**Background**

Machine tool builders need an AC servo motor for feed axes, some of them vertical. It must hold the axis when power is off and know its position when power returns. It replaces nothing on the machine side: mounting, cables and drive are already settled.

**Goals**

- 0.5 kW at 3000 r/min (1.59 N m), and 8.8 N m peak for acceleration.
- Holding brake: at least 8 N m without power, released by 24 V DC.
- Absolute position: at least 100,000 counts a turn, with turns still counted while the machine is off.
- Shaft end loads of 980 N radial and 490 N axial.
- Factory cost of at most 250 euros, with tooling spread over five years.

**Constraints**

- 5,000 motors a year.
- Flange 130 square, pilot 110 h7, four 9 mm holes on a 145 mm circle for M8 screws fitted from the motor side.
- Shaft end 24 h6, 50 mm long, ending 55 mm from the flange face; keyway 8 wide, 4 deep, 36 long; M8 centre thread.
- At most 200 mm behind the flange face; connectors at most 125 mm from the shaft axis; mass at most 8 kg.
- The drive gives three-phase 260 V, 2 A continuous and 9 A peak. For the encoder it gives 5 V and a 3.6 V backup, and it reads RS-485.
- The cables fit MIL-C-5015 receptacles: shell 22 for power, 10SL for the brake, 22 for the encoder.
- IP65, with coolant and oil splash, at up to 40 °C ambient.
- The maker is a medium-sized motor works with machining, winding and assembly. Its regular suppliers cover forging, sheet metal, plastics and rubber moulding, extrusion, all common casting methods, powder metal, springs, stamping, grinding, plating, electronics and standard parts.

---

**Torque within 200 mm**

The rating is 1.59 N m × 314 rad/s = 500 W, but the 8.8 N m peak and the length decide the layout. Stator, brake, two bearings and encoder must share 200 mm behind the flange. An induction machine would heat its rotor at standstill, where a feed axis spends much of its time, so I take permanent magnets.

Torque goes with rotor diameter squared times length. A rotor 72 mm across needs a 30 mm stack, and the motor then ends 172 mm behind the flange. A 50 mm rotor would have less inertia, but needs 30 × (72/50)² = 62 mm of stack and brings the motor to 204 mm. Ferrite magnets, at about 0.35 T in the gap against 0.9 T for neodymium, would need 77 mm and miss by more. So it is a short, wide rotor with neodymium.

Twelve teeth face eight poles. Each tooth has 86 turns of 0.71 mm wire, and four coils in series make a phase of 344 turns. Its peak voltage at 3000 r/min is 2 × 344 × 0.866 × 0.966 × 0.9 T × 0.036 m × 0.030 m × 314 = 176 V, or 215 V rms between lines. That gives 1.19 N m per ampere: 1.3 A for rated torque before friction, and 7.4 A at peak. With 60 turns the peak would need over 10 A, and the drive stops at 9. With 100 turns the motor's own voltage would reach 250 V and leave the drive hardly any headroom.

The sheets are closed rings of 0.5 mm M400-50A from a progressive die, 300,000 a year. A jointed core would take more copper, but its joints cost roundness, and the gap is only 0.6 mm. A closed ring must be wound through the slot mouths, so a 2.3 mm lane stays free in each slot for the needle. PET liners and moulded PBT bobbin halves insulate the teeth. A circuit board on the rear bobbins joins the coils, which saves hand wiring.

The magnets sit between ribs on two identical sintered cores, under a 0.3 mm aramid band. Cogging repeats every 360/24 = 15°, so the two rows are offset by half of that, 7.5°, which costs the factor 0.966 above. The ribs lie half the offset away from a symmetrical place about the keyway, so turning the second core over produces it with one press tool.

**Housings that miss the mounting screws**

The M8 screw heads need room behind the flange. The body is therefore a square with recessed corners: the walls stand 43.5 mm from the centre planes and the hole centres 51.3 mm, which leaves 1.3 mm beside a 13 mm head. The lobes between the recesses carry four M6 × 90 tie bolts, which clamp front bracket and frame to the brake housing.

Mass rules out iron. The four main housings weigh about 1.6 kg in aluminium; in iron they would add 2.6 kg and take a 7 kg motor to 9.6 kg. Cost then rules out milling from solid, since the frame alone, with its connector box, would start as a 4 kg block. At 5,000 a year I choose A380 die castings, with at least 0.5° of draft, about 0.5 mm of machining stock, and slides for the connector boxes. One long casting round stator and brake would save a joint, but its 102 mm would lose 0.9 mm a side to even half a degree of draft. I split it at 84 mm.

The joints are 119.99 h6 spigots in 120 H6 bores, with 0.01 to 0.054 mm of play, each with an O-ring. The frame is shrunk on the stator with a mean interference of 0.18 mm. The loosest pair, at 0.107 mm, still grips until the frame is near 110 °C; I estimate about 80 °C in rated duty, to be tested.

**Bearings and shaft**

The front bearing, a 6206, takes all thrust; a 6203 at the rear floats against a wave washer. Their centres are 97.8 mm apart. With 980 N at the tip, 71 mm ahead of the front bearing, that bearing carries 980 × 168.8/97.8 = 1,690 N and the rear one 710 N. This settles where the brake goes. Behind the rear bearing, its 28 mm would cut the spread to about 70 mm and raise the front load to nearly 2,000 N. It goes between stator and rear bearing.

The shaft is C45, turned and then ground on its seats. At the step behind the 24 mm end, bending is 980 N × 50 mm / 1,357 mm³ = 36 MPa, and peak torque adds only 3 MPa of shear.

**A brake without adjustment**

Springs must hold and current must release. Twelve springs of 0.9 mm wire are compressed 4 mm at 10.8 N/mm, which gives 517 N. They press an armature on a phenolic disc, whose far side bears on a fixed plate. Two faces at a mean radius of 33.75 mm hold 2 × 517 × 0.03375 × 0.35 = 12.2 N m, and 8.7 N m if friction falls to 0.25.

The gap is 0.2 mm. An adjusting nut would have to be set on every motor, so three collars fix the gap: 8.6 mm long, against a 4.4 mm armature and a 4 mm disc. Collars and armature are ground to ±0.005 mm. I estimate the magnet's pull at about 800 N across the gap, to be tested. The disc floats on a sintered square hub with 0.08 mm of play, about 0.3° of backlash.

**Reading the angle cheaply**

A bought encoder with its own bearings and coupling could take a third of the cost aim and adds length. I put a glass disc straight on the shaft end and let the motor's bearings guide it. Its 512 lines, each divided in 256, give 131,072 counts. A ring magnet and magnetic sensors on the board, which aren't drawn, count turns on the backup supply. The disc is centred under a microscope before its adhesive cures, and the board stores the zero and an error table after assembly.

Two things could spoil it. Brake dust and grease are kept back by a second shaft seal, 15 × 24 × 5. The brake's stray field could follow the shaft to the turn sensors, so the disc's hub is aluminium and its screw non-magnetic stainless.

**Leads, assembly and service**

Phase and brake leads pass through silicone grommets into pockets under their receptacles, with loops long enough to solder in the open. The earth lead has its own screw on a milled, unpainted seat. The encoder lead plugs into the board, so the cover can be lifted off.

The wound stator drops into the frame at 200 °C. The rotor is built up and balanced, then takes the brake, rear bearing, rear bracket and brake housing, and this group slides into the stator on a guide. The front bracket follows with its bearing, then tie bolts, seals, receptacles and encoder. The front seal and the encoder can be replaced from outside. The brake needs the motor opened.

**What holds and what is thin**

- Speed: met by calculation, 215 V of the drive's 260 V at 3000 r/min. Continuous 500 W: not shown until the winding's temperature is worked out. Peak of 8.8 N m: to be tested, since it rests on 0.9 T and on unsaturated teeth.
- Drive current: met by calculation, I allow 1.7 of 2 A with friction and 7.5 of 9 A at peak, if the teeth stay unsaturated.
- Brake: not yet secured, with 8.7 N m at the lowest friction I allow for. Springs more than 8% weak would miss the 8 N m, so I must specify stronger ones. The torque is then to be tested, as is release at 24 V.
- Shaft loads: met for strength; tripled for notches, 36 MPa becomes 108 MPa, and C45 fatigues at about 240 MPa. With both loads at full speed all the time, the front bearing would last only about 6,500 h; an axis averaging a third of that speed gets three times as long. The buyer has yet to say what life is needed.
- Counts: met by calculation, 131,072, if the board's electronics, which aren't drawn, divide each line in 256. To tell the lines apart at power-up, the detector needs a code output besides sine and cosine. Accuracy and turn counting: to be tested.
- Length 172 of 200 mm, connector reach 111 of 125 mm, mass 7 of 8 kg: met.
- Flange (110 h7, four 9 mm holes on 145 mm), shaft end (24 h6 × 50 mm) and receptacles (22, 10SL, 22): met as given. Encoder supply and RS-485: open until the board's circuit is designed.
- IP65 and 40 °C ambient: to be tested. The encoder board may reach about 80 °C, close to the 85 °C limit of its lowest-rated parts, so 105 °C types must replace them.
- Cost: not costed; parts, labour and tooling over 25,000 motors must be summed against the 250 euros. Die castings, one core for both rows, the ground collars and the encoder without bearings all serve it.

Two more weak spots stay open. The wire is class F, but plain PET liners limit the winding to about 130 °C; if it runs hotter, liners and bobbins must become class F too. There is no temperature sensor either, so the buyer must confirm that the drive's thermal model can keep to that limit, or a sensor must be added.

design.py (build123d, millimetres) builds the pieces and their assembly, and ends with product, the parts list, where each made piece names the folder of its shop programs. Its other words: bodies: what moves as one, the first standing still; joins: how the copies of a body hold; joints: a tree, each at 0 in the pose drawn; after: joints that move first; flexible: thin and springy; stops: copies that meet at the end of a range; springs: their two ends; cables: drawn only; order: each copy with the way it comes from, and how far; show: about six seconds of the product at work; stands: false if it is held, hung or bolted down; mounted: what a wall, door or bench holds; part_of: the larger machine; in_place: wound, tied or threaded where it sits; carries: the load of its use; yearly: how many are made in a year; spec: the ratings, loads, sizes and flows of such a product; drives: what moves each axis; tolerances: datums, sizes and fits that matter, by piece. Part 1 of 3:

FILE: design.py
"""AC servo motor, 0.5 kW at 3000 r/min, with holding brake and absolute encoder.

Pieces are built about the motor's axis: z runs rearward from the flange face,
the receptacles point to -y and the rating label faces -x.
"""
from math import cos, dist, radians, sin, sqrt, tan

from build123d import *


# Stations along the axis
SHAFT_END = -55
PILOT_FACE = -3
HUB_FACE = -2
FRAME_FRONT = 13
FRAME_REAR = 84
HOUSING_REAR = 115.5
PLATE_REAR = 120.5
BRACKET_REAR = 128.5
BASE_REAR = 135.5
COVER_FLANGE_REAR = 142.5
COVER_REAR = 172

# Flange of the 130 frame size: pilot 110 h7, four holes of 9 on a 145 circle
SQUARE = 130
CORNER_D = 165
PILOT_D = 110
PILOT_INNER_D = 102
MOUNT_PCD = 145
MOUNT_D = 9
HUB_D = 74
HUB_POCKET_R = 31
HUB_POCKET_W = 6
HUB_POCKET_ARC = 98
SPOT = (4.5, 1.2)  # two shallow drill spots in the flange face: diameter, depth
SPOT_PLACE = (76.5, 38)  # radius, angle

# Section of the body
LOBES_W = 87
LOBE_R = 5
RECESS_R = 7.5
TIE_PCD = 136
TIE_ANGLE = 32
SPARE_ANGLE = 90 - TIE_ANGLE
TIE_CLEAR = 6.6
TIE_CBORE_D = 11
TIE_SEAT = 6.5
REAR_BOSS_D = 126
FRAME_DRAFT = 0.5
DRAFT = 1
STOCK = 0.5  # machining stock on the castings
LEAD_IN = 0.5
EDGE_BREAK = 0.4  # on the flange's cut edges
BLEND = 0.8  # inside corners of castings and mouldings

# Housing joints
BORE_D = 120
SPIGOT_D = BORE_D - 0.01  # h6 in H6: 0.01 to 0.054 of play
SPIGOT_L = 6.5
SPIGOT_INNER_R = 57.6
HOUSING_O_RING = (117, 1.5)
GROOVE_D = 117.7
GROOVE_W = 2.1
GROOVE_FROM = 2  # from the joint face
DOWEL_R = 63.3
DOWEL_ANGLE = 76
DOWEL_D = 3
DOWEL_L = 8
DOWEL_DEEP = 5
DOWEL_TIGHT_HOLE = (DOWEL_D - 0.02, DOWEL_DEEP)
DOWEL_FREE_HOLE = (DOWEL_D + 0.1, DOWEL_L - DOWEL_DEEP + 0.3)
REAM_DRILL = (2.8, 0.6)  # diameter, and how much deeper than the reamer
RIB_T = 3
LOBE_CORE = (9, 5)  # lightening cores at the bolt and beside it
LOBE_SIDE = (64.5, 20.5)  # radius, angle
FLANGE_SIDE = (64, 21, 5, 4.4)  # radius, angle, arc, width
HOUSING_SIDE = (65.3, 24)

# Connector boxes
POWER_Z = 60.5
POWER_PAD = 87.5
POWER_BOX = (51, 43, 42, 42.5)  # width and length at the root, then at the pad
POWER_POCKET = (36.6, 25.4)  # length and width of its two arms
POWER_FLOOR = 62.2
EARTH_Z = 48
EARTH_SEAT = 71  # milled, and kept free of paint
EARTH_SEAT_W = 10
EARTH_BOSS = (22, 9.4, 48)  # length, width, station
STATOR_PIN = (12, 55.5)  # length and station of the pin that clocks the stator
GROMMET = (2, 4.5, 6.5, 4.5, 1.5)  # bore, hole, flange, wall, lip
PHASE_LEAD_Z = 74.3
PHASE_LEAD_HOLES = [(-7, 0), (0, 0), (7, 0)]
BRAKE_LEAD_HOLES = [(0, -3.6), (0, 3.6)]
BRAKE_FLOOR = 64.5
BRAKE_BOX_Z = 98.5
BRAKE_PAD = 83
BRAKE_BOX = (50, 28, 28, 26)
BRAKE_POCKET = (17.5, 18.5, 7)  # width, length, corner
BOX_CORE = (10, 25)  # lightening pockets that open toward the power box
BOX_CORE_HOLES = [(15, -68.5), (-15, -68.5)]
ENCODER_Z = 150
ENCODER_PAD = 58
GASKET_T = 1
GASKET_FITTED = 0.8

# MIL-C-5015 box receptacles, shell 22 (1 3/8-18 UNEF) and shell 10SL (5/8-24 UNEF)
SHELL_22 = dict(flange=41.3, thick=3.6, pitch=31.75, thread=34.9, tpi=18, length=19.1, body=31.8, body_l=11.5, opening=35)
SHELL_10 = dict(flange=25.4, thick=2.8, pitch=18.26, thread=15.9, tpi=24, length=14.3, body=15.9, body_l=7.5, opening=16.2)
CUP_L = 4
AXIS_HEIGHT = POWER_PAD + GASKET_FITTED + SHELL_22["thick"] + SHELL_22["length"]

# Shaft end 24 h6 with a DIN 6885 keyway
SHAFT_D = 24
SHAFT_STEP = -5
SHOULDER_R = 0.8
CENTRES = (12.2, 4.2)  # mouths of the 60 degree centre holes: DIN 332-2 M8 at the drive end
KEYWAY = (36, 8, 4, -33)  # length, width, depth, station
KEY_ANGLE = 236

# Seal and bearings
SEAL = (30, 45, 7)
SEAL_STOP_D = 41
SEAL_TRACK = (29.9, 4)  # diameter within the seal's h11, so that the bearing passes over it; rear end
SEAL_LEAD_IN = (1.3, 25)  # DIN 3760: depth, angle
ENCODER_SEAL = (15, 24, 5)  # keeps grease and lining dust from the code disc
ENCODER_SEAL_Z = 124
ENCODER_SEAL_STOP_D = 20
ENCODER_SEAL_LEAD_IN = (1, 25)
FRONT_BEARING = (30, 62, 16)
FRONT_BEARING_Z = 8
FRONT_SHOULDER = FRONT_BEARING_Z + FRONT_BEARING[2]
RETAINER_GAP = 0.2  # the retainer bears on the outer ring first, even on one that is 0.12 under its width
FRONT_HUB_END = FRONT_SHOULDER - RETAINER_GAP
RETAINER = (55, 77, 2)  # bore, outside, thickness
RETAINER_PCD = 69
RETAINER_ANGLE = 30
RETAINER_BOSS = (6.4, 9)  # radial length, width
REAR_BEARING = (17, 40, 12)
REAR_BEARING_Z = 107.8
WAVE_ROOM = 1.5
REAR_FLOOR = REAR_BEARING_Z + REAR_BEARING[2] + WAVE_ROOM
CREEP_RING = (40, 1.5)  # O-ring that centres the floating outer ring and keeps it from creeping
CREEP_GROOVE = (42.5, REAR_BEARING_Z + 5, REAR_BEARING_Z + 5 + GROOVE_W)  # diameter, from, to
K5 = 0.01
FRONT_RING = (28.6, 1.5, 1.6)  # DIN 471 for 30: groove diameter, ring, groove width
HUB_RING = (21, 1.2, 1.3)  # DIN 471 for 22

# Stator
TEETH = 12
SHEET = 0.5
SHEETS = 60
STACK_L = SHEET * SHEETS
STACK_FRONT = 30
STACK_REAR = STACK_FRONT + STACK_L
STATOR_D = 119.9
STATOR_BAND = 0.055  # each way, on the blanked diameter
SHRINK_FIT = 0.18  # the loosest pair grips until the frame is at 110 C
STATOR_BORE_D = 73.2
TOOTH_W = 10
TOOTH_ROOT = 53
TOOTH_NECK = 39.2
TIP_R = 38
SLOT_MOUTH = 2.6
NOTCH_D = 3
NOTCHES = 4
NOTCH_ANGLE = 30
PIN_SLOT = (DOWEL_D + 0.2, 1.5)
LINER_T = 0.2
LINER_BEND = 0.2
LINER_CUFF = (14, 2.5)  # stands out of the stack behind the gap between two bobbins: width, height
BOBBIN_WALL = 1
BOBBIN_PLAY = 0.05
BOBBIN_LEG = 5
BOBBIN_CAP = 2.5
BOBBIN_HIGH = 10
BOBBIN_BACK = 55.8
POST = (3.2, 7)  # carries a terminal pin: width, height
WIRE_SLOT = 1.2
TERMINAL = (1, 10, 4)  # pin: diameter, length, depth in its post, where its knurl grips
TERMINAL_R = 54.4
TERMINAL_ANGLE = 5
TERMINAL_HOLE_D = 1.4
INSULATION = LINER_T + BOBBIN_PLAY + BOBBIN_WALL
COIL_IN = TOOTH_NECK + INSULATION
COIL_OUT = TOOTH_ROOT - INSULATION
COIL_CORE = TOOTH_W / 2 + INSULATION
NEEDLE_LANE = 2.3  # stays free in the middle of each slot for the winding needle
BOBBIN_GAP = 0.8
WIRE_D = 0.71
RING_D = (76, 112.5)
RING_Z = STACK_REAR + BOBBIN_HIGH
PHASE_PADS = ((49.7, 225), (45, 255), (40.3, 285))  # U, V, W: radius of the phase's track, angle of its lead
PHASE_HOLE_D = 1.4
BOARD_T = 1.6

# Rotor
POLES = 8
COLLAR_D = 37
CORE_BORE_D = 34
CORE_SEAT_D = CORE_BORE_D + 0.03
CORE_D = 63
CORE_L = STACK_L / 2
CORE_RIB = (2.6, 1)  # between two magnets: width, height
CORE_KEY = (25, 6, 3.5, STACK_FRONT + CORE_L)  # clocks both cores: length, width, depth, station
BALANCE_GROOVE = (23.5, 28, 2)  # takes balancing putty: inner and outer radius, depth
WAIST_D = 30
MAGNET_T = 4.2
MAGNET_EDGE = 1.5
MAGNET_ARC = 40
SKEW = 7.5
BAND_T = 0.3

# Brake
BRAKE_D = 93.5
BRAKE_PCD = 85
BRAKE_SEAT = HOUSING_REAR - SPIGOT_L
BRAKE_PILOT = (46, 1.5)
BRAKE_BODY_L = 16.5
BRAKE_BORE_D = 34
BRAKE_COIL = (50, 77, 11.5)  # pocket: inner and outer diameter, depth
BRAKE_GAP = 0.2
LINING_BAND = 0.02  # each way, on both faces of the disc
GROUND_BAND = 0.005  # each way, on the ground length of armature and collars
ARMATURE_T = 4.4
PLATE_T = 2.9
LINING = (58, 77, 4)  # the three collars keep it within 1 of the axis
LINING_R = (LINING[0] + LINING[1]) / 4
DISC_WEB = 3.2
DISC_BOSS = (55, 7)  # reaches through the plate: diameter, length
DISC_RECESS = (49, 2.2)  # lets the hub pass right through: diameter, depth
DISC_CORNER_R = 3
PLATE_BORE_D = 57
BRAKE_FACE = BRAKE_SEAT - BRAKE_BODY_L
ARMATURE_Z = BRAKE_FACE - BRAKE_GAP - ARMATURE_T
DISC_Z = ARMATURE_Z - LINING[2]
PLATE_Z = DISC_Z - PLATE_T
BRAKE_MOUNT_ANGLE = 90
SPACER_ANGLE = 60
SPACER = (3.3, 7, BRAKE_FACE - DISC_Z)
LEAD_ANGLE = 270
LEAD_SLOT = (5, 4)
SPRINGS = 12
SPRING_ANGLE = 15
SPRING = dict(wire=0.9, outer=5, coils=9, free=17.2)
SPRING_POCKET = (5.5, 13)
SPRING_FITTED = SPRING_POCKET[1] + BRAKE_GAP
HUB_SQUARE = 35
HUB_CORNER_D = 45
HUB_PLAY = 0.08  # 0.3 degrees of backlash
HUB_NOSE = (1, 0.2)  # lead-in: length, and the land that its punch needs
HUB_BORE_D = 22
HUB_SEAT_D = HUB_BORE_D + 0.02
HUB_L = 16
HUB_REAR = ARMATURE_Z - 1
HUB_FRONT = HUB_REAR - HUB_L
HUB_KEY = (14, 6, 3.5, HUB_FRONT + HUB_L / 2)  # DIN 6885 A 6 x 6: length, width, depth, station
KEY_ROOM = 2.8  # depth of the keyway in a hub

# Encoder: outside
BASE_D = 100
COVER_D = 79
COVER_FLANGE = 82  # across the flats of cover and base
COVER_PCD = 90
NECK_D = 39
PAD_BACK = 53
PAD_RIB = (12.6, 19.2, 48.5)  # from and to across, and top
# Encoder: inside
BASE_FLAT = 44  # leaves room for the cover's neck
BASE_PILOT = (46, 2.5)
BASE_SCREW_PCD = 56
BASE_SCREW_ANGLE = 30
BASE_HOLE_D = 18
BASE_RING = (67, 73, 5)
BASE_GROOVE = (70.7, 2.1, 1.2)  # diameter, width, from the joint face
COVER_O_RING = ((BASE_GROOVE[0] + BASE_RING[1]) / 2 - 1.5, 1.5)  # 70 x 1.5, stretched into its gland, which squeezes it by 23%
FACE_GROOVE = (73.5, 2, 1.15)  # mean diameter, width, depth
BASE_DOWEL = (31, 0)  # radius, angle
COVER_WALL = 3
COVER_BORE_L = 6
COVER_SEAT = (BASE_D / 2 + 0.5, BASE_FLAT + 0.5, 8)  # milled joint face: radius, flat, corner
CARRIER_WALL = 2
CARRIER_ROOM = 0.8  # between its rim and the base, for the gate's vestige of 0.5 at most
CARRIER_PCD = 58
CARRIER_ANGLE = 90
BOARD_DOWEL = (20, 60)  # two dowels in the base locate carrier and board: length, angle
BOARD_DOWEL_HOLE = (DOWEL_TIGHT_HOLE[0], 4)
BOARD_DOWEL_PLAY = 0.05
BOARD_DOWEL_SLOT = (3.7, DOWEL_D + BOARD_DOWEL_PLAY)  # the second dowel only clocks them, in a slot that points at the first: length, width
BOARD_Z = 149.5  # leaves 1 mm between detector and disc
BOARD_D = 66
BOARD_NOTCH = (30, 4)  # for the LED's wires: radius of its centre, width
STUB = (8, 133, 139)  # diameter, from, to
STUB_KEYWAY = (8, 2.05, 1.2, 138)  # open at the end: length, width, depth, station
DISC_HUB = (14, 22, 141.5)  # diameter, flange, screw seat
HUB_PIN = (2, 4, 136)  # clocks the disc hub in the stub's keyway: diameter, length, station
CODE_DISC = (14, 44, 1)
CODE_DISC_Z = 144.5
TURN_MAGNET = (8, 13, 1.5)
TRACK_R = 18
LED = (4.7, 4, 139.5)  # TO-46 can: diameter, length, station
LED_FLANGE = (5.6, 0.4)
LED_POCKET = (5.9, 3)  # takes the largest TO-46 flange, 5.84
LED_SOCKET = (5.9, 4.5, 6)  # JST PH, two ways
LED_SOCKET_AT = (25, 8)
LED_PINS = [(LED_SOCKET_AT[0] + x, LED_SOCKET_AT[1]) for x in (-1, 1)]
DETECTOR = (7, 10, 3)
SOCKET = (13.9, 4.5, 6)  # JST PH, six ways
SOCKET_Y = -19
SOCKET_PINS = range(-5, 6, 2)

# Labels
FILM_T = 0.2
LABEL = (32, 50, 49.5)  # height, length, station
LABEL_R = 1.5
LABEL_FILM = (33, 56, 47, 0.1)  # clear cover: height, length, station, thickness
STICKER_D = 13
STICKER_ON_FRAME = (25, 69.5)
STICKER_ON_BOX = (77.5, 59)

PITCH = {3: 0.5, 4: 0.7, 6: 1.0, 8: 1.25}
CLEAR = {3: 3.4, 4: 4.5}
SINK_D = {3: 6.72, 4: 8.96}
POINT = tan(radians(20))  # cone of a 140 degree drill
# Tapped holes: thread, tapped depth, drilled depth
TAP_TIE = (6, 14.5, 16.5)
TAP_REAR = (4, 15, 16.5)
TAP_BRAKE = (4, 10, 11.5)
TAP_BASE = (4, 10.2, 11.5)
TAP_EARTH = (4, 7.8, 8.9)
TAP_PAD = (3, 7.2, 8)
TAP_SPACER = (3, 8.5, 10)
TAP_STUB = (3, 7, 8.5)
TAP_SHAFT = (8, 19, 25)
TAP_RETAINER = (3, 7.2, 8.5)


def polar(r, angle):
    return r * cos(radians(angle)), r * sin(radians(angle))


def circle_of(d, count, start):
    return [polar(d / 2, start + 360 * k / count) for k in range(count)]


def beside_bolts(r, angle):
    """Eight places, mirrored about the diagonals."""
    return circle_of(2 * r, 4, angle) + circle_of(2 * r, 4, 90 - angle)


def square_of(pitch):
    return [(a * pitch / 2, b * pitch / 2) for a, b in ((1, 1), (-1, 1), (-1, -1), (1, -1))]


def slope(length, angle=DRAFT):
    return length * tan(radians(angle))


def section(points):
    """A half section through the axis, from (radius, z) corners."""
    with BuildSketch(Plane.XZ) as sketch:
        Polygon(*points, align=None)
    return sketch.sketch


def inside_of(profile):
    """The room inside a bored profile."""
    return section([(0, profile[0][1]), *profile, (0, profile[-1][1])])


def outside_of(profile, z):
    """The metal outside a turned profile, as far as the plane z."""
    return section([*profile, (SQUARE, profile[-1][1]), (SQUARE, z), (profile[0][0], z)])


def ring_section(inner_d, outer_d, z0, z1):
    return section([(inner_d / 2, z0), (outer_d / 2, z0), (outer_d / 2, z1), (inner_d / 2, z1)])


def facing_rear(z):
    return Plane.XY.offset(z)


def facing_front(z):
    return Plane(origin=(0, 0, z), x_dir=(1, 0, 0), z_dir=(0, 0, -1))


def facing_down(distance, z):
    """A pad that faces -y; its y runs along the motor."""
    return Plane(origin=(0, -distance, z), x_dir=(1, 0, 0), z_dir=(0, -1, 0))


def on_front(z, points):
    return [Pos(x, y, 0) * facing_front(z).location for x, y in points]


def on_rear(z, points):
    return [Pos(x, y, z) for x, y in points]


def on_pad(distance, z, points):
    return [facing_down(distance, z).location * Pos(x, y) for x, y in points]


def hole_tool(profile):
    """A hole below z = 0, from (radius, depth) corners."""
    with BuildPart() as hole:
        revolve(inside_of([(r, -depth) for r, depth in profile]), Axis.Z)
    return hole.part


def drilled(d, depth):
    return hole_tool([(d / 2, 0), (d / 2, depth)])


def pointed(d, depth):
    return hole_tool([(d / 2, 0), (d / 2, depth), (0.01, depth + d / 2 * POINT)])


def tapped(d, tap_depth, drill_depth):
    core = (d - PITCH[d]) / 2
    return hole_tool([(d / 2, 0), (d / 2, tap_depth), (core, tap_depth), (core, drill_depth), (0.01, drill_depth + core * POINT)])


def reamed(d, depth):
    return hole_tool([(d / 2, 0), (d / 2, depth), (REAM_DRILL[0] / 2, depth), (REAM_DRILL[0] / 2, depth + REAM_DRILL[1])])


def countersunk(d, depth):
    return hole_tool([(SINK_D[d] / 2, 0), (CLEAR[d] / 2, (SINK_D[d] - CLEAR[d]) / 2), (CLEAR[d] / 2, depth)])


def edge_break(d):
    return hole_tool([(d / 2 + EDGE_BREAK, 0), (d / 2, EDGE_BREAK)])


def cored(d, depth, angle=2):
    return hole_tool([(d / 2, 0), (d / 2 - slope(depth, angle), depth)])


def cut(tool, places):
    with Locations(*places):
        add(tool, mode=Mode.SUBTRACT)


def inside_corners(part):
    """The sharp edges at which two faces meet in a hollow angle."""
    faces_at, corners = {}, ShapeList()
    for face in part.faces():
        for edge in face.edges():
            faces_at.setdefault(edge, []).append(face)
    for edge, faces in faces_at.items():
        a, b = faces[0].normal_at(edge @ 0.5), faces[-1].normal_at(edge @ 0.5)
        if a.dot(b) < 0.6 and a.cross(b).dot(edge % 0.5) < 0:
            corners.append(edge)
    return corners


MOUNT_HOLES = circle_of(MOUNT_PCD, 4, 45)
TIE_HOLES = circle_of(TIE_PCD, 4, TIE_ANGLE)
SPARE_HOLES = circle_of(TIE_PCD, 4, SPARE_ANGLE)
LOBE_SIDES = beside_bolts(*LOBE_SIDE)
HOUSING_SIDES = beside_bolts(*HOUSING_SIDE)
SPOT_HOLES = circle_of(2 * SPOT_PLACE[0], 2, -SPOT_PLACE[1])
DOWEL_HOLE = [polar(DOWEL_R, DOWEL_ANGLE)]
MIDDLE_DOWEL_HOLE = [polar(DOWEL_R, 180 - DOWEL_ANGLE)]
BRAKE_HOLES = circle_of(BRAKE_PCD, 3, BRAKE_MOUNT_ANGLE)
SPACER_HOLES = circle_of(BRAKE_PCD, 3, SPACER_ANGLE)
SPRING_HOLES = circle_of(BRAKE_PCD, SPRINGS, SPRING_ANGLE)
BASE_HOLES = circle_of(BASE_SCREW_PCD, 3, BASE_SCREW_ANGLE)
BASE_DOWEL_HOLE = [polar(*BASE_DOWEL)]
CARRIER_HOLES = circle_of(CARRIER_PCD, 3, CARRIER_ANGLE)
BOARD_DOWEL_HOLES = circle_of(CARRIER_PCD, 2, BOARD_DOWEL[1])
COVER_HOLES = circle_of(COVER_PCD, 4, SPARE_ANGLE)
RETAINER_HOLES = circle_of(RETAINER_PCD, 3, RETAINER_ANGLE)
TERMINALS = [polar(TERMINAL_R, side * TERMINAL_ANGLE) for side in (1, -1)]
TOOTH_ANGLES = [360 * k / TEETH for k in range(TEETH)]
DOWEL_TIGHT = reamed(*DOWEL_TIGHT_HOLE)
DOWEL_FREE = reamed(*DOWEL_FREE_HOLE)


def body_outline(plane):
    """Square with recessed corners, which leave the mounting bolts free."""
    with BuildSketch(plane) as outline:
        RectangleRounded(SQUARE, LOBES_W, LOBE_R)
        RectangleRounded(LOBES_W, SQUARE, LOBE_R)
        fillet([v for v in outline.vertices() if abs(abs(v.X) - abs(v.Y)) < 0.1], RECESS_R)
    return outline.sketch


def lobe_cores(plane):
    """Pear-shaped cores round the bolts in all eight lobes"""
    large, small = LOBE_CORE[0] / 2, LOBE_CORE[1] / 2
    with BuildSketch(plane) as sketch:
        for bolt, side in zip(TIE_HOLES + SPARE_HOLES, LOBE_SIDES):
            a, b = Vector(bolt), Vector(side)
            along = (b - a).normalized()
            lean = (large - small) / (b - a).length
            left, right = (along * lean + Vector(-along.Y, along.X) * way * sqrt(1 - lean ** 2) for way in (1, -1))
            with BuildLine():
                ThreePointArc(a + left * large, a - along * large, a + right * large)
                Line(a + right * large, b + right * small)
                ThreePointArc(b + right * small, b + along * small, b + left * small)
                Line(b + left * small, a + left * large)
            make_face()
    return sketch.sketch


def connector_box(sizes, pad, z):
    """Sections of a tapered box, from inside the wall to the pad's stock."""
    root_w, root_l, pad_w, pad_l = sizes
    sections = []
    for distance in (SQUARE / 2 - 2, pad + STOCK):
        share = (distance - SQUARE / 2) / (pad - SQUARE / 2)
        with BuildSketch(facing_down(distance, z)) as sketch:
            RectangleRounded(root_w + (pad_w - root_w) * share, root_l + (pad_l - root_l) * share, 1.5)
        sections.append(sketch.sketch)
    return sections


def spigot(face, way):
    """Turned profile of a housing spigot that stands on the joint face."""
    end = face + way * SPIGOT_L
    return [(SPIGOT_D / 2 - LEAD_IN, end), (SPIGOT_D / 2, end - way * LEAD_IN), (SPIGOT_D / 2, face)]


def spigot_groove(face, way):
    return sorted((face + way * GROOVE_FROM, face + way * (GROOVE_FROM + GROOVE_W)))


def recess(face, way, depth, d=BORE_D, lead_in=1):
    """Bored profile of a seat, from its mouth inward."""
    return [(d / 2 + lead_in / 2, face), (d / 2, face + way * lead_in), (d / 2, face + way * depth)]


def ribs(plane, inner_r, outer_r):
    with BuildSketch(plane) as sketch:
        with PolarLocations((inner_r + outer_r) / 2, 6, 30):
            Rectangle(outer_r - inner_r, RIB_T + 0.6)
    return sketch.sketch


# ---------------------------------------------------------------- housings

PILOT_PROFILE = [(PILOT_D / 2 - LEAD_IN, PILOT_FACE), (PILOT_D / 2, PILOT_FACE + LEAD_IN), (PILOT_D / 2, 0)]
SEAL_BORE = [*recess(HUB_FACE, 1, SEAL[2], SEAL[1]), (SEAL_STOP_D / 2, HUB_FACE + SEAL[2])]
FRONT_BORE = [*recess(FRONT_HUB_END, -1, FRONT_HUB_END - FRONT_BEARING_Z, FRONT_BEARING[1]),
              (FRONT_BEARING[1] / 2 - 3, FRONT_BEARING_Z), (FRONT_BEARING[1] / 2 - 3, FRONT_BEARING_Z - 1.5),
              (SEAL_STOP_D / 2, FRONT_BEARING_Z - 1.5), (SEAL_STOP_D / 2, HUB_FACE + SEAL[2] - 1)]
FRONT_WEB = (1, 5)  # front and rear of the web


def front_bracket_cores():
    """Lightening pockets in the back of the flange"""
    back = FRAME_FRONT + STOCK
    with BuildPart() as cores:
        for d, holes in ((TIE_CBORE_D, SPARE_HOLES), (SPOT[0], beside_bolts(*SPOT_PLACE))):
            with Locations(*on_rear(back, holes)):
                add(cored(d, 9, 3))
        r, angle, arc, width = FLANGE_SIDE
        with BuildSketch(facing_rear(back)):
            for middle in (angle, 90 - angle):
                with PolarLocations(0, 4, middle):
                    SlotArc(Edge.make_circle(r, start_angle=-arc / 2, end_angle=arc / 2), width)
        extrude(amount=-9, taper=3)
        with BuildSketch(facing_rear(back)):
            with PolarLocations(0, 4):
                SlotArc(Edge.make_circle(BORE_D / 2 + 3.1, start_angle=39, end_angle=49), 3)
        extrude(amount=-8, taper=3)
    return cores.part


def front_bracket_casting():
    hub, pilot, seat = HUB_D / 2, PILOT_D / 2, FRONT_BEARING[1] / 2
    spigot_r, spigot_end, hub_end = BORE_D / 2 + STOCK, FRAME_FRONT + SPIGOT_L, FRONT_HUB_END + STOCK
    floor, back = FRONT_WEB
    with BuildPart() as part:
        with BuildSketch(facing_front(FRAME_FRONT + STOCK)) as flange:
            Rectangle(SQUARE, SQUARE)
            Circle(CORNER_D / 2, mode=Mode.INTERSECT)
            fillet(flange.vertices(), 4)
        extrude(amount=FRAME_FRONT + STOCK - EDGE_BREAK, taper=DRAFT)
        extrude(part.faces().sort_by(Axis.Z)[0], amount=EDGE_BREAK + STOCK, taper=45)  # a cast bevel, of which facing leaves a broken edge
        Cylinder(BORE_D / 2 - 2, SQUARE, mode=Mode.SUBTRACT)
        revolve(section([
            (SEAL[1] / 2 - STOCK, HUB_FACE - STOCK), (SEAL[1] / 2 - 0.9, 4.5), (20.1, 4.5), (19.9, 7),
            (27.4, 7), (27.5, FRONT_BEARING_Z + STOCK), (seat - 1.1, FRONT_BEARING_Z + STOCK), (seat - 0.5, hub_end),
            (hub - 0.3, hub_end), (hub + 0.4, back), (SPIGOT_INNER_R - 0.4, back), (SPIGOT_INNER_R, spigot_end),
            (spigot_r, spigot_end), (spigot_r + 0.2, FRAME_FRONT + STOCK), (spigot_r + 0.2, -STOCK),
            (pilot + 0.7, -STOCK), (pilot + STOCK, PILOT_FACE - STOCK), (PILOT_INNER_D / 2 + 0.2, PILOT_FACE - STOCK),
            (PILOT_INNER_D / 2 - 0.2, floor), (hub + 0.2, floor), (hub, HUB_FACE - STOCK)]), Axis.Z)
        extrude(ribs(facing_rear(back - 1), hub - 1, SPIGOT_INNER_R + 1), amount=10, taper=2)
        with BuildSketch(facing_rear(back - 1)):  # bosses for the retainer's screws
            with PolarLocations(RETAINER_PCD / 2 + 1.5, 3, RETAINER_ANGLE):
                RectangleRounded(*RETAINER_BOSS, 2)
        extrude(amount=hub_end - back + 1, taper=2)
        with BuildSketch(facing_rear(HUB_FACE - STOCK)):
            with PolarLocations(0, 3):
                SlotArc(Edge.make_circle(HUB_POCKET_R, start_angle=-HUB_POCKET_ARC / 2, end_angle=HUB_POCKET_ARC / 2), HUB_POCKET_W)
        extrude(amount=5.5, taper=5, mode=Mode.SUBTRACT)
        fillet(inside_corners(part.part), BLEND)
        cut(cored(MOUNT_D - 0.3, FRAME_FRONT + 2 * STOCK, 1.5), on_front(-STOCK, MOUNT_HOLES))
        cut(cored(TIE_CBORE_D - 0.5, TIE_SEAT), on_front(-STOCK, TIE_HOLES))
        cut(cored(TIE_CLEAR, FRAME_FRONT + 2 * STOCK), on_front(-STOCK, TIE_HOLES))
        add(front_bracket_cores(), mode=Mode.SUBTRACT)
        fillet(inside_corners(part.part), BLEND)
    return part.part


def make_front_bracket():
    with BuildPart() as part:
        add(front_bracket_casting())
        revolve(outside_of([(PILOT_INNER_D / 2 - 2, PILOT_FACE), *PILOT_PROFILE], PILOT_FACE - 2), Axis.Z, mode=Mode.SUBTRACT)
        revolve(inside_of([(HUB_D / 2 + 2, HUB_FACE - 2), (HUB_D / 2 + 2, HUB_FACE), *SEAL_BORE]), Axis.Z, mode=Mode.SUBTRACT)
        split(bisect_by=facing_front(FRONT_HUB_END))
        revolve(outside_of(spigot(FRAME_FRONT, 1), FRONT_HUB_END), Axis.Z, mode=Mode.SUBTRACT)
        revolve(ring_section(GROOVE_D, SQUARE, *spigot_groove(FRAME_FRONT, 1)), Axis.Z, mode=Mode.SUBTRACT)
        revolve(inside_of(FRONT_BORE), Axis.Z, mode=Mode.SUBTRACT)
        cut(tapped(*TAP_RETAINER), on_rear(FRONT_HUB_END, RETAINER_HOLES))
        cut(drilled(MOUNT_D, FRAME_FRONT), on_front(0, MOUNT_HOLES))
        cut(drilled(TIE_CLEAR, FRAME_FRONT), on_front(0, TIE_HOLES))
        cut(drilled(TIE_CBORE_D, TIE_SEAT), on_front(0, TIE_HOLES))
        cut(pointed(*SPOT), on_front(0, SPOT_HOLES))
        cut(DOWEL_FREE, on_rear(FRAME_FRONT, DOWEL_HOLE))
        cut(edge_break(MOUNT_D), on_front(0, MOUNT_HOLES) + on_rear(FRAME_FRONT, MOUNT_HOLES))
        cut(edge_break(TIE_CBORE_D), on_front(0, TIE_HOLES))
    return part.part


def make_retainer():
    """Clamps the outer ring of the locating bearing"""
    with BuildPart() as part:
        with BuildSketch():
            Circle(RETAINER[1] / 2)
            Circle(RETAINER[0] / 2, mode=Mode.SUBTRACT)
            with Locations(*RETAINER_HOLES):
                Circle(CLEAR[3] / 2, mode=Mode.SUBTRACT)
        extrude(amount=RETAINER[2])
    return part.part


FRAME_LIP = FRAME_REAR - 2  # inner flange under the rear spigot
FRAME_CORE = [(BORE_D / 2 - 0.3, FRAME_FRONT - STOCK), (BORE_D / 2 - 1.1, STACK_REAR - STOCK), (BORE_D / 2 - 1.6, STACK_REAR - STOCK),
              (BORE_D / 2 - 1.9, FRAME_LIP), (SPIGOT_INNER_R - 0.2, FRAME_REAR)]
STATOR_SEAT_D = STATOR_D - SHRINK_FIT
STATOR_SEAT = [*recess(FRAME_FRONT, 1, STACK_FRONT - 2 - FRAME_FRONT), (STATOR_SEAT_D / 2, STACK_FRONT - 1), (STATOR_SEAT_D / 2, STACK_REAR)]
FRAME_MIDDLE = (FRAME_FRONT + FRAME_REAR) / 2
STATOR_PIN_HOLE = (DOWEL_TIGHT_HOLE[0], STATOR_PIN[0])
LEAD_HOLE = (GROMMET[1], GROMMET[3] + 1)


def power_pocket():
    """Room in the power box, with a boss for the earth screw and the stator pin"""
    with BuildPart() as room:
        with BuildSketch(facing_down(POWER_PAD + STOCK, POWER_Z)) as arms:
            Rectangle(*POWER_POCKET)
            Rectangle(*POWER_POCKET, rotation=90)
            fillet(arms.vertices(), 1.5)
        extrude(amount=-(POWER_PAD + STOCK - POWER_FLOOR), taper=DRAFT)
        with BuildSketch(facing_down(POWER_FLOOR, EARTH_BOSS[2])):
            SlotOverall(*EARTH_BOSS[:2], rotation=90)
        extrude(amount=EARTH_SEAT + STOCK - POWER_FLOOR, taper=3, mode=Mode.SUBTRACT)
        fillet(room.faces().sort_by(Axis.Y)[-1].edges(), 0.6)
    return room.part


def frame_casting():
    spigot_r = BORE_D / 2 + STOCK
    with BuildPart() as part:
        extrude(body_outline(facing_rear(FRAME_FRONT - STOCK)), amount=FRAME_REAR - FRAME_FRONT + 2 * STOCK, taper=FRAME_DRAFT)
        loft(connector_box(POWER_BOX, POWER_PAD, POWER_Z), ruled=True)
        revolve(inside_of([(spigot_r + 0.2, FRAME_REAR + STOCK), (spigot_r, FRAME_REAR + SPIGOT_L)]), Axis.Z)
        fillet(inside_corners(part.part), BLEND)
        revolve(inside_of([*FRAME_CORE, (SPIGOT_INNER_R, FRAME_REAR + SPIGOT_L)]), Axis.Z, mode=Mode.SUBTRACT)
        add(power_pocket(), mode=Mode.SUBTRACT)
        for z in (FRAME_FRONT - STOCK, FRAME_REAR + STOCK):
            extrude(lobe_cores(facing_rear(z)), amount=abs(FRAME_MIDDLE - z), dir=(0, 0, FRAME_MIDDLE - z), taper=DRAFT, mode=Mode.SUBTRACT)
    return part.part


def pad_stock(distance, z):
    with BuildSketch(facing_down(distance, z)) as sketch:
        Rectangle(60, 60)
    return sketch.sketch


def make_frame():
    with BuildPart() as part:
        add(frame_casting())
        split(bisect_by=facing_rear(FRAME_FRONT))
        revolve(inside_of(STATOR_SEAT), Axis.Z, mode=Mode.SUBTRACT)
        revolve(outside_of(spigot(FRAME_REAR, 1), HOUSING_REAR), Axis.Z, mode=Mode.SUBTRACT)
        revolve(ring_section(GROOVE_D, SQUARE, *spigot_groove(FRAME_REAR, 1)), Axis.Z, mode=Mode.SUBTRACT)
        extrude(pad_stock(POWER_PAD, POWER_Z), amount=2, mode=Mode.SUBTRACT)
        cut(tapped(*TAP_PAD), on_pad(POWER_PAD, POWER_Z, square_of(SHELL_22["pitch"])))
        with BuildSketch(facing_down(EARTH_SEAT, (EARTH_Z + POWER_Z) / 2)):
            SlotCenterToCenter(POWER_Z - EARTH_Z, EARTH_SEAT_W, rotation=90)
        extrude(amount=2 * STOCK, mode=Mode.SUBTRACT)
        cut(tapped(*TAP_EARTH), on_pad(EARTH_SEAT, EARTH_Z, [(0, 0)]))
        cut(drilled(*STATOR_PIN_HOLE), on_pad(EARTH_SEAT, STATOR_PIN[1], [(0, 0)]))
        cut(drilled(*LEAD_HOLE), on_pad(POWER_FLOOR, PHASE_LEAD_Z, PHASE_LEAD_HOLES))
        cut(DOWEL_TIGHT, on_front(FRAME_FRONT, DOWEL_HOLE) + on_rear(FRAME_REAR, MIDDLE_DOWEL_HOLE))
    return part.part


HOUSING_MIDDLE = (FRAME_REAR + HOUSING_REAR) / 2
HOUSING_CORE = [(BORE_D / 2 - 0.4, FRAME_REAR - STOCK), (BORE_D / 2 - 0.9, HOUSING_MIDDLE), (BORE_D / 2 - 0.4, HOUSING_REAR + STOCK)]
HOUSING_BORE = [*recess(FRAME_REAR, 1, SPIGOT_L), *reversed(recess(HOUSING_REAR, -1, SPIGOT_L))]


def brake_pocket():
    with BuildPart() as room:
        with BuildSketch(facing_down(BRAKE_PAD + STOCK, BRAKE_BOX_Z)):
            RectangleRounded(*BRAKE_POCKET)
        extrude(amount=-(BRAKE_PAD + STOCK - BRAKE_FLOOR), taper=1.5)
    return room.part


def brake_housing_casting():
    with BuildPart() as part:
        extrude(body_outline(facing_rear(FRAME_REAR - STOCK)), amount=HOUSING_REAR - FRAME_REAR + 2 * STOCK, taper=DRAFT)
        loft(connector_box(BRAKE_BOX, BRAKE_PAD, BRAKE_BOX_Z), ruled=True)
        revolve(inside_of(HOUSING_CORE), Axis.Z, mode=Mode.SUBTRACT)
        add(brake_pocket(), mode=Mode.SUBTRACT)
        front, rear = FRAME_REAR - STOCK, HOUSING_REAR + STOCK
        cut(cored(LOBE_CORE[0], 19), on_front(front, SPARE_HOLES))  # lightening
        cut(cored(LOBE_CORE[0], 13), on_rear(rear, TIE_HOLES))
        cut(cored(LOBE_CORE[1], HOUSING_MIDDLE - front), on_front(front, HOUSING_SIDES) + on_rear(rear, HOUSING_SIDES))
        cut(cored(4.7, 16), on_front(front, TIE_HOLES))  # leads for the tap drills
        cut(cored(3.2, 13.5, 1), on_rear(rear, SPARE_HOLES))
        cut(cored(*BOX_CORE), on_front(front, BOX_CORE_HOLES))
        fillet(inside_corners(part.part), BLEND)
    return part.part


def make_brake_housing():
    with BuildPart() as part:
        add(brake_housing_casting())
        split(bisect_by=facing_rear(FRAME_REAR))
        split(bisect_by=facing_front(HOUSING_REAR))
        revolve(inside_of(HOUSING_BORE), Axis.Z, mode=Mode.SUBTRACT)
        extrude(pad_stock(BRAKE_PAD, BRAKE_BOX_Z), amount=2, mode=Mode.SUBTRACT)
        cut(tapped(*TAP_PAD), on_pad(BRAKE_PAD, BRAKE_BOX_Z, square_of(SHELL_10["pitch"])))
        cut(drilled(*LEAD_HOLE), on_pad(BRAKE_FLOOR, BRAKE_BOX_Z, BRAKE_LEAD_HOLES))
        cut(tapped(*TAP_TIE), on_front(FRAME_REAR, TIE_HOLES))
        cut(tapped(*TAP_REAR), on_rear(HOUSING_REAR, SPARE_HOLES))
        cut(DOWEL_FREE, on_front(FRAME_REAR, MIDDLE_DOWEL_HOLE))
        cut(DOWEL_TIGHT, on_rear(HOUSING_REAR, DOWEL_HOLE))
    return part.part


def pilot(d, face, end):
    """Turned profile of a small pilot, from its end to the face that it stands on."""
    way = 1 if end > face else -1
    return [(d / 2 - 0.02 - LEAD_IN, end), (d / 2 - 0.02, end - way * LEAD_IN), (d / 2 - 0.02, face)]


REAR_WALL = BRACKET_REAR - 4
REAR_HUB_FRONT = BRAKE_SEAT - BRAKE_PILOT[1]
REAR_HUB_END = BRACKET_REAR + BASE_PILOT[1]
REAR_INNER_PROFILE = [*pilot(BRAKE_PILOT[0], BRAKE_SEAT, REAR_HUB_FRONT), *spigot(HOUSING_REAR, -1)]
REAR_OUTER_PROFILE = pilot(BASE_PILOT[0], BRACKET_REAR, REAR_HUB_END)
REAR_BORE = [*recess(REAR_HUB_FRONT, 1, REAR_FLOOR - REAR_HUB_FRONT, REAR_BEARING[1] + 0.01, 0.6),
             (ENCODER_SEAL_STOP_D / 2, REAR_FLOOR), (ENCODER_SEAL_STOP_D / 2, REAR_WALL + 1)]
SEAL_BOSS_END = ENCODER_SEAL_Z + ENCODER_SEAL[2]
ENCODER_SEAL_BORE = recess(SEAL_BOSS_END, -1, ENCODER_SEAL[2], ENCODER_SEAL[1], 0.6)


def rear_bracket_casting():
    boss, seat, hub = REAR_BOSS_D / 2, REAR_BEARING[1] / 2, BRAKE_PILOT[0] / 2 + STOCK
    spigot_r, front, rear = BORE_D / 2 + STOCK, BRAKE_SEAT - STOCK, BRACKET_REAR + STOCK
    stop, seal = ENCODER_SEAL_STOP_D / 2, ENCODER_SEAL[1] / 2
    with BuildPart() as part:
        extrude(body_outline(facing_rear(HOUSING_REAR - STOCK)), amount=PLATE_REAR - HOUSING_REAR + STOCK, taper=2)
        Cylinder(BORE_D / 2 - 2, 2 * COVER_REAR, mode=Mode.SUBTRACT)
        revolve(section([
            (spigot_r, front), (SPIGOT_INNER_R, front), (SPIGOT_INNER_R - 0.6, REAR_WALL),
            (hub + 0.8, REAR_WALL), (hub, REAR_HUB_FRONT), (seat - 0.4, REAR_HUB_FRONT),
            (seat - 1, REAR_FLOOR - STOCK), (stop - 0.4, REAR_FLOOR - STOCK), (stop - 0.6, REAR_WALL),
            (seal - 0.7, REAR_WALL), (seal - 0.4, SEAL_BOSS_END), (seal + 2.7, SEAL_BOSS_END), (seal + 3, REAR_WALL),
            (hub - 4.3, REAR_WALL), (hub - 4, REAR_HUB_END),
            (hub, REAR_HUB_END), (hub + 0.2, rear), (boss - 1.1, rear), (boss - 0.2, rear - 1), (boss, PLATE_REAR),
            (boss, HOUSING_REAR - STOCK), (spigot_r + 0.2, HOUSING_REAR - STOCK)]), Axis.Z)
        inner = facing_front(REAR_WALL + 1)  # ribs and bosses
        extrude(ribs(inner, hub - 1, SPIGOT_INNER_R + 2), amount=10, taper=2)
        with BuildSketch(facing_rear(REAR_WALL + 1)):
            with PolarLocations(BASE_SCREW_PCD / 2 - 1, 3, BASE_SCREW_ANGLE):
                RectangleRounded(11, 9, 1.5)
        extrude(amount=-11.5, taper=2)
        for holes, d, z in ((BRAKE_HOLES, 10, front), (BASE_DOWEL_HOLE, 8, BRACKET_REAR - 8)):
            with Locations(*on_front(REAR_WALL + 1, holes)):
                Cone(d / 2, d / 2 - slope(REAR_WALL + 1 - z, 2), REAR_WALL + 1 - z, align=(Align.CENTER, Align.CENTER, Align.MIN))
        fillet(inside_corners(part.part), BLEND)
    return part.part


def make_rear_bracket():
    with BuildPart() as part:
        add(rear_bracket_casting())
        revolve(outside_of(REAR_INNER_PROFILE, FRAME_REAR), Axis.Z, mode=Mode.SUBTRACT)
        revolve(ring_section(GROOVE_D, SQUARE, *spigot_groove(HOUSING_REAR, -1)), Axis.Z, mode=Mode.SUBTRACT)
        revolve(outside_of(REAR_OUTER_PROFILE, COVER_REAR), Axis.Z, mode=Mode.SUBTRACT)
        revolve(inside_of(REAR_BORE), Axis.Z, mode=Mode.SUBTRACT)
        revolve(ring_section(0, *CREEP_GROOVE), Axis.Z, mode=Mode.SUBTRACT)
        revolve(inside_of(ENCODER_SEAL_BORE), Axis.Z, mode=Mode.SUBTRACT)
        cut(countersunk(4, PLATE_REAR - HOUSING_REAR), on_rear(PLATE_REAR, SPARE_HOLES))
        cut(tapped(*TAP_BRAKE), on_front(BRAKE_SEAT, BRAKE_HOLES))
        cut(tapped(*TAP_BASE), on_rear(BRACKET_REAR, BASE_HOLES))
        cut(DOWEL_FREE, on_front(HOUSING_REAR, DOWEL_HOLE))
        cut(DOWEL_TIGHT, on_rear(BRACKET_REAR, BASE_DOWEL_HOLE))
    return part.part


# ---------------------------------------------------------------- stator

def slot_outline():
    """The slot between the teeth at 0 and 30 degrees."""
    half = 180 / TEETH
    lip = lambda r: (r * cos(radians(half)) + SLOT_MOUTH / 2 * sin(radians(half)), r * sin(radians(half)) - SLOT_MOUTH / 2 * cos(radians(half)))
    side = [lip(STATOR_BORE_D / 2 - 1), lip(TIP_R), (TOOTH_NECK, TOOTH_W / 2 + 2), (TOOTH_NECK, TOOTH_W / 2), (TOOTH_ROOT, TOOTH_W / 2)]
    c, s = polar(1, 2 * half)
    return [*side, (TOOTH_ROOT, slope(TOOTH_ROOT, half)), *[(x * c + y * s, x * s - y * c) for x, y in reversed(side)]]


def pin_slot_outline():
    half, floor = PIN_SLOT[0] / 2, PIN_SLOT[1] - STATOR_D / 2
    return [(half, floor), (-half, floor), (-half, floor - 2), (half, floor - 2)]


def make_lamination():
    with BuildPart() as part:
        with BuildSketch():
            Circle(STATOR_D / 2)
            Circle(STATOR_BORE_D / 2, mode=Mode.SUBTRACT)
            with PolarLocations(0, TEETH):
                Polygon(*slot_outline(), align=None, mode=Mode.SUBTRACT)
            with PolarLocations(STATOR_D / 2, NOTCHES, NOTCH_ANGLE):
                Circle(NOTCH_D / 2, mode=Mode.SUBTRACT)
            Polygon(*pin_slot_outline(), align=None, mode=Mode.SUBTRACT)
        extrude(amount=SHEET)
    return part.part


def coil_edge(r, gap=NEEDLE_LANE):
    """Half width of a tooth's winding room at the radius r."""
    return slope(r, 180 / TEETH) - gap / 2


def liner_path(inset=0):
    """Corners of a slot's lining, from one tooth's tip round to the next one's."""
    half = 180 / TEETH
    neck, flank, root = TOOTH_NECK + inset, TOOTH_W / 2 + inset, TOOTH_ROOT - inset
    side = [(neck, coil_edge(TOOTH_NECK)), (neck, flank), (root, flank)]
    c, s = polar(1, 2 * half)
    return [*side, (root, slope(root, half)), *[(x * c + y * s, x * s - y * c) for x, y in reversed(side)]]


def make_slot_liner():
    """One unbroken film between a slot's two coil sides and the steel; z = 0 is the middle of the stack."""
    outer, inner = liner_path(), liner_path(LINER_T)
    with BuildPart() as part:
        with BuildSketch():
            with BuildLine():
                FilletPolyline(*outer, radius=LINER_BEND + LINER_T)
                FilletPolyline(*inner, radius=LINER_BEND)
                Line(outer[0], inner[0])
                Line(outer[-1], inner[-1])
            make_face()
        extrude(amount=STACK_L / 2 + LINER_CUFF[1], both=True)
        for z in (STACK_L / 2, -STACK_L / 2 - LINER_CUFF[1]):
            with BuildSketch(facing_rear(z)):
                Circle(STATOR_D / 2)
                with Locations(outer[3]):
                    Circle(LINER_CUFF[0] / 2, mode=Mode.SUBTRACT)
            extrude(amount=LINER_CUFF[1], mode=Mode.SUBTRACT)
    return part.part


def make_bobbin():
    """Half a bobbin: z = 0 lies on the end of the stack, and the legs reach into the slot liners."""
    inner, outer, tooth = COIL_IN - BOBBIN_WALL, COIL_OUT + BOBBIN_WALL, COIL_CORE - BOBBIN_WALL
    back = coil_edge(COIL_OUT, BOBBIN_GAP)
    leg = [(inner, tooth), (outer, tooth), (outer, back), (COIL_OUT, back),
           (COIL_OUT, COIL_CORE), (COIL_IN, COIL_CORE), (COIL_IN, coil_edge(inner)), (inner, coil_edge(inner))]
    with BuildPart() as part:
        with BuildSketch():
            Polygon(*leg, align=None)
            mirror(about=Plane.XZ)
        extrude(amount=BOBBIN_LEG, dir=(0, 0, -1), taper=FRAME_DRAFT)
        with BuildSketch(Plane.YZ.offset(inner + 0.3)) as cap:
            Trapezoid(2 * COIL_CORE, BOBBIN_CAP, 88, align=(Align.CENTER, Align.MIN))
            fillet(cap.vertices().group_by(Axis.Y)[-1], 2)
        extrude(amount=outer - inner - 0.6)
        for start, end, width, high in ((inner, COIL_IN, coil_edge(inner), POST[1]), (COIL_OUT, outer, back, BOBBIN_HIGH)):
            with BuildSketch():
                with Locations(((start + end) / 2, 0)):
                    Rectangle(end - start, 2 * width)
            extrude(amount=high, taper=FRAME_DRAFT)
        with BuildSketch():
            with Locations(*[(BOBBIN_BACK, y) for _, y in TERMINALS]):
                Rectangle(BOBBIN_BACK - outer + 0.5, POST[0], align=(Align.MAX, Align.CENTER))
        extrude(amount=POST[1], taper=FRAME_DRAFT)
        with BuildSketch(facing_rear(POST[1])):  # the coil's ends pass through the flange to their pins
            with Locations(*[(COIL_OUT, y) for _, y in TERMINALS]):
                Rectangle(4 * BOBBIN_WALL, WIRE_SLOT)
        extrude(amount=BOBBIN_HIGH - POST[1], taper=-3, mode=Mode.SUBTRACT)
        cut(drilled(TERMINAL[0] - 0.01, TERMINAL[2]), on_rear(POST[1], TERMINALS))
    return part.part

def make_coil():
    """86 turns on one tooth, with each end wrapped round a terminal pin; drawn as one solid"""
    core_l, wrap_z = STACK_L + 2 * BOBBIN_CAP, STACK_L / 2 + POST[1] + 0.2
    with BuildPart() as part:
        for r in (COIL_IN, COIL_OUT):
            build = coil_edge(r) - COIL_CORE
            with BuildSketch(Plane.YZ.offset(r)):
                RectangleRounded(2 * coil_edge(r), core_l + 2 * build, build + 2)
        loft(ruled=True)
        with BuildSketch(Plane.YZ):
            RectangleRounded(2 * COIL_CORE, core_l, 1.9)
        extrude(amount=BORE_D, mode=Mode.SUBTRACT)
        with BuildSketch(Plane.YZ.offset(COIL_OUT - 1)):
            with Locations(*[(y, wrap_z + WIRE_D) for _, y in TERMINALS]):
                Circle(WIRE_D / 2)
        extrude(amount=TERMINALS[0][0] - COIL_OUT + 1)
        with BuildSketch(facing_rear(wrap_z)):
            with Locations(*TERMINALS):
                Circle(TERMINAL[0] / 2 + WIRE_D)
        extrude(amount=3 * WIRE_D)
        cut(drilled(TERMINAL[0], 3 * WIRE_D), on_front(wrap_z, TERMINALS))
    return part.part


def make_connection_ring():
    with BuildPart() as part:
        with BuildSketch():
            Circle(RING_D[1] / 2)
            Circle(RING_D[0] / 2, mode=Mode.SUBTRACT)
            for side in (1, -1):
                with PolarLocations(TERMINAL_R, TEETH, side * TERMINAL_ANGLE):
                    Circle(TERMINAL_HOLE_D / 2, mode=Mode.SUBTRACT)
            with Locations(*[polar(*at) for at in PHASE_PADS]):
                Circle(PHASE_HOLE_D / 2, mode=Mode.SUBTRACT)
        extrude(amount=BOARD_T)
    return part.part


# ---------------------------------------------------------------- rotor

# Diameter and rear end of each step
SHAFT_STEPS = [(SHAFT_D, SHAFT_STEP), SEAL_TRACK, (FRONT_BEARING[0] + K5, FRONT_SHOULDER), (COLLAR_D, STACK_FRONT), (CORE_SEAT_D, STACK_REAR + 1),
               (WAIST_D, HUB_FRONT), (HUB_SEAT_D, HUB_REAR + 3), (HUB_BORE_D - 0.1, REAR_BEARING_Z),
               (REAR_BEARING[0] + K5, REAR_BEARING_Z + REAR_BEARING[2] + 0.5), (ENCODER_SEAL[0], STUB[1]), (STUB[0] - 0.01, STUB[2])]
SHAFT_GROOVES = [(FRONT_RING[0], FRONT_BEARING_Z - FRONT_RING[2], FRONT_BEARING_Z), (HUB_RING[0], HUB_REAR, HUB_REAR + HUB_RING[2])]
SHAFT_KEYWAYS = [(SHAFT_D, KEYWAY), (CORE_BORE_D, CORE_KEY), (HUB_BORE_D, HUB_KEY), (STUB[0], STUB_KEYWAY)]  # all in one line
SHAFT_LEAD_INS = {SHAFT_END: (1, 45), SHAFT_STEP: SEAL_LEAD_IN, STUB[1]: ENCODER_SEAL_LEAD_IN}  # by station: depth, angle


def shaft_profile(steps=SHAFT_STEPS):
    """Corners of the shaft, with a lead-in on each outer edge."""
    points, start = [], SHAFT_END
    diameters = [0, *[d for d, _ in steps], 0]
    for (d, end), before, after in zip(steps, diameters, diameters[2:]):
        for z, beside, way in ((start, before, 1), (end, after, -1)):
            depth, angle = SHAFT_LEAD_INS.get(z, (0.3 if d < SHAFT_D else LEAD_IN, 45))
            depth = min(depth, (d - beside) / 2)
            edge = [(d / 2 - depth, z), (d / 2, z + way * slope(depth, 90 - angle))][::way] if depth > 0 else [(d / 2, z)]
            points += [p for p in edge if not points or dist(p, points[-1]) > 0.001]
        start = end
    return points


def make_shaft():
    with BuildPart() as part:
        revolve(inside_of(shaft_profile()), Axis.Z)
        fillet(part.edges().filter_by_position(Axis.Z, SHAFT_STEP, SHAFT_STEP).sort_by(SortBy.LENGTH)[0], SHOULDER_R)
        for d, z0, z1 in SHAFT_GROOVES:
            revolve(ring_section(d, COLLAR_D, z0, z1), Axis.Z, mode=Mode.SUBTRACT)
        for d, (length, width, depth, z) in SHAFT_KEYWAYS:
            with BuildSketch(Plane.YZ.offset(d / 2 - depth)):
                with Locations((0, z)):
                    SlotOverall(length, width, rotation=90)
            extrude(amount=depth + 0.1, mode=Mode.SUBTRACT)
        ends = on_front(SHAFT_END, [(0, 0)]) + on_rear(STUB[2], [(0, 0)])
        for tap, d, end in zip((TAP_SHAFT, TAP_STUB), CENTRES, ends):
            cut(tapped(*tap), [end])
            cut(hole_tool([(d / 2, 0), (0.01, slope(d / 2, 60))]), [end])
    return part.part


def bush_section(inner_d, outer_d, length, edge):
    a, b = inner_d / 2, outer_d / 2
    return section([(a + edge, 0), (b - edge, 0), (b, edge), (b, length - edge), (b - edge, length), (a + edge, length), (a, length - edge), (a, edge)])


def keyed_bore(d, stock=0):
    """A hub's bore with the keyway for a 6 x 6 key."""
    with BuildSketch() as sketch:
        Circle(d / 2 - stock)
        Rectangle(d / 2 + KEY_ROOM, HUB_KEY[1] + 0.02, align=(Align.MIN, Align.CENTER))
    return sketch.sketch


def bore_lead_in(d):
    return hole_tool([(d / 2 + LEAD_IN, 0), (d / 2, LEAD_IN)])


def core_outline():
    """The magnets lie between ribs, and their middles half the skew off the keyway."""
    with BuildSketch() as sketch:
        Circle(CORE_D / 2)
        with PolarLocations(CORE_D / 2, POLES, 180 / POLES - SKEW / 2):
            RectangleRounded(2 * CORE_RIB[1], CORE_RIB[0], 0.4)
    return sketch.sketch


def balance_groove():
    inner, outer, depth = BALANCE_GROOVE
    lean = slope(depth, 10)
    return section([(inner, 0), (outer, 0), (outer - lean, depth), (inner + lean, depth)])


def make_rotor_core():
    """Carries one row of magnets. The second core is turned over, which skews its row and makes its ribs the first row's end stop"""
    with BuildPart() as part:
        extrude(core_outline(), amount=CORE_L)
        extrude(keyed_bore(CORE_BORE_D), amount=CORE_L, mode=Mode.SUBTRACT)
        revolve(balance_groove(), Axis.Z, mode=Mode.SUBTRACT)
        cut(bore_lead_in(CORE_BORE_D), on_front(0, [(0, 0)]) + on_rear(CORE_L, [(0, 0)]))
    return part.part


def make_magnet():  # crowned against cogging
    r, half = CORE_D / 2, MAGNET_ARC / 2
    with BuildPart() as part:
        with BuildSketch():
            with BuildLine():
                ThreePointArc(polar(r, -half), (r, 0), polar(r, half))
                Line(polar(r, half), polar(r + MAGNET_EDGE, half))
                ThreePointArc(polar(r + MAGNET_EDGE, half), (r + MAGNET_T, 0), polar(r + MAGNET_EDGE, -half))
                Line(polar(r + MAGNET_EDGE, -half), polar(r, -half))
            make_face()
        extrude(amount=CORE_L)
    return part.part


def make_ring(inner_d, outer_d, length):
    with BuildPart() as part:
        revolve(ring_section(inner_d, outer_d, 0, length), Axis.Z)
    return part.part


# ---------------------------------------------------------------- brake

BRAKE_RECESS = (BRAKE_PILOT[0], BRAKE_PILOT[1] + 0.2)  # its floor keeps the rear bearing in


def make_brake_body():
    """z = 0 is the pole face."""
    inner, outer, depth = BRAKE_COIL
    r, bore, seat = BRAKE_D / 2, BRAKE_BORE_D / 2, BRAKE_RECESS[0] / 2
    with BuildPart() as part:
        revolve(section([
            (bore, 0), (inner / 2, 0), (inner / 2, depth), (outer / 2, depth), (outer / 2, 0), (r - 0.3, 0), (r, 0.3),
            (r, BRAKE_BODY_L - 0.3), (r - 0.3, BRAKE_BODY_L), (seat + 0.3, BRAKE_BODY_L), (seat, BRAKE_BODY_L - 0.3),
            (seat, BRAKE_BODY_L - BRAKE_RECESS[1]), (bore, BRAKE_BODY_L - BRAKE_RECESS[1])]), Axis.Z)
        cut(drilled(*SPRING_POCKET), on_front(0, SPRING_HOLES))
        cut(drilled(CLEAR[4], BRAKE_BODY_L), on_front(0, BRAKE_HOLES))
        cut(tapped(*TAP_SPACER), on_front(0, SPACER_HOLES))
        with BuildSketch():
            with PolarLocations(BRAKE_PCD / 2, 1, LEAD_ANGLE):
                Rectangle(14, LEAD_SLOT[0])
        extrude(amount=LEAD_SLOT[1], mode=Mode.SUBTRACT)
    return part.part


# Edge notches: angle and width
ACCESS_NOTCHES = [(BRAKE_MOUNT_ANGLE + 120 * k, 8) for k in range(3)]
GUIDE_NOTCHES = [(SPACER_ANGLE + 120 * k, SPACER[1] + 0.2) for k in range(3)]


def notched_disc(bore_d, notches):
    with BuildSketch() as sketch:
        Circle(BRAKE_D / 2)
        Circle(bore_d / 2, mode=Mode.SUBTRACT)
        for angle, width in notches:
            with PolarLocations(BRAKE_PCD / 2 + 3, 1, angle):
                SlotCenterToCenter(6, width, mode=Mode.SUBTRACT)
    return sketch.sketch


def make_armature():
    with BuildPart() as part:
        extrude(notched_disc(BRAKE_BORE_D, ACCESS_NOTCHES + GUIDE_NOTCHES), amount=ARMATURE_T)
    return part.part


def make_brake_plate():
    with BuildPart() as part:
        extrude(notched_disc(PLATE_BORE_D, ACCESS_NOTCHES), amount=PLATE_T)
        cut(countersunk(3, PLATE_T), on_front(0, SPACER_HOLES))
    return part.part


def make_spacer():
    with BuildPart() as part:
        bore, r, length = SPACER[0] / 2, SPACER[1] / 2, SPACER[2]
        revolve(section([(bore, 0), (r, 0), (r, length - 0.3), (r - 0.3, length), (bore, length)]), Axis.Z)
    return part.part


def hub_outline(inset=0):
    with BuildSketch() as sketch:
        Rectangle(HUB_SQUARE - 2 * inset, HUB_SQUARE - 2 * inset, rotation=45)
        Circle(HUB_CORNER_D / 2 - inset, mode=Mode.INTERSECT)
    return sketch.sketch


def disc_square(plane, stock=0):
    side = HUB_SQUARE + HUB_PLAY - 2 * stock
    with BuildSketch(plane) as sketch:
        RectangleRounded(side, side, DISC_CORNER_R, rotation=45)
    return sketch.sketch
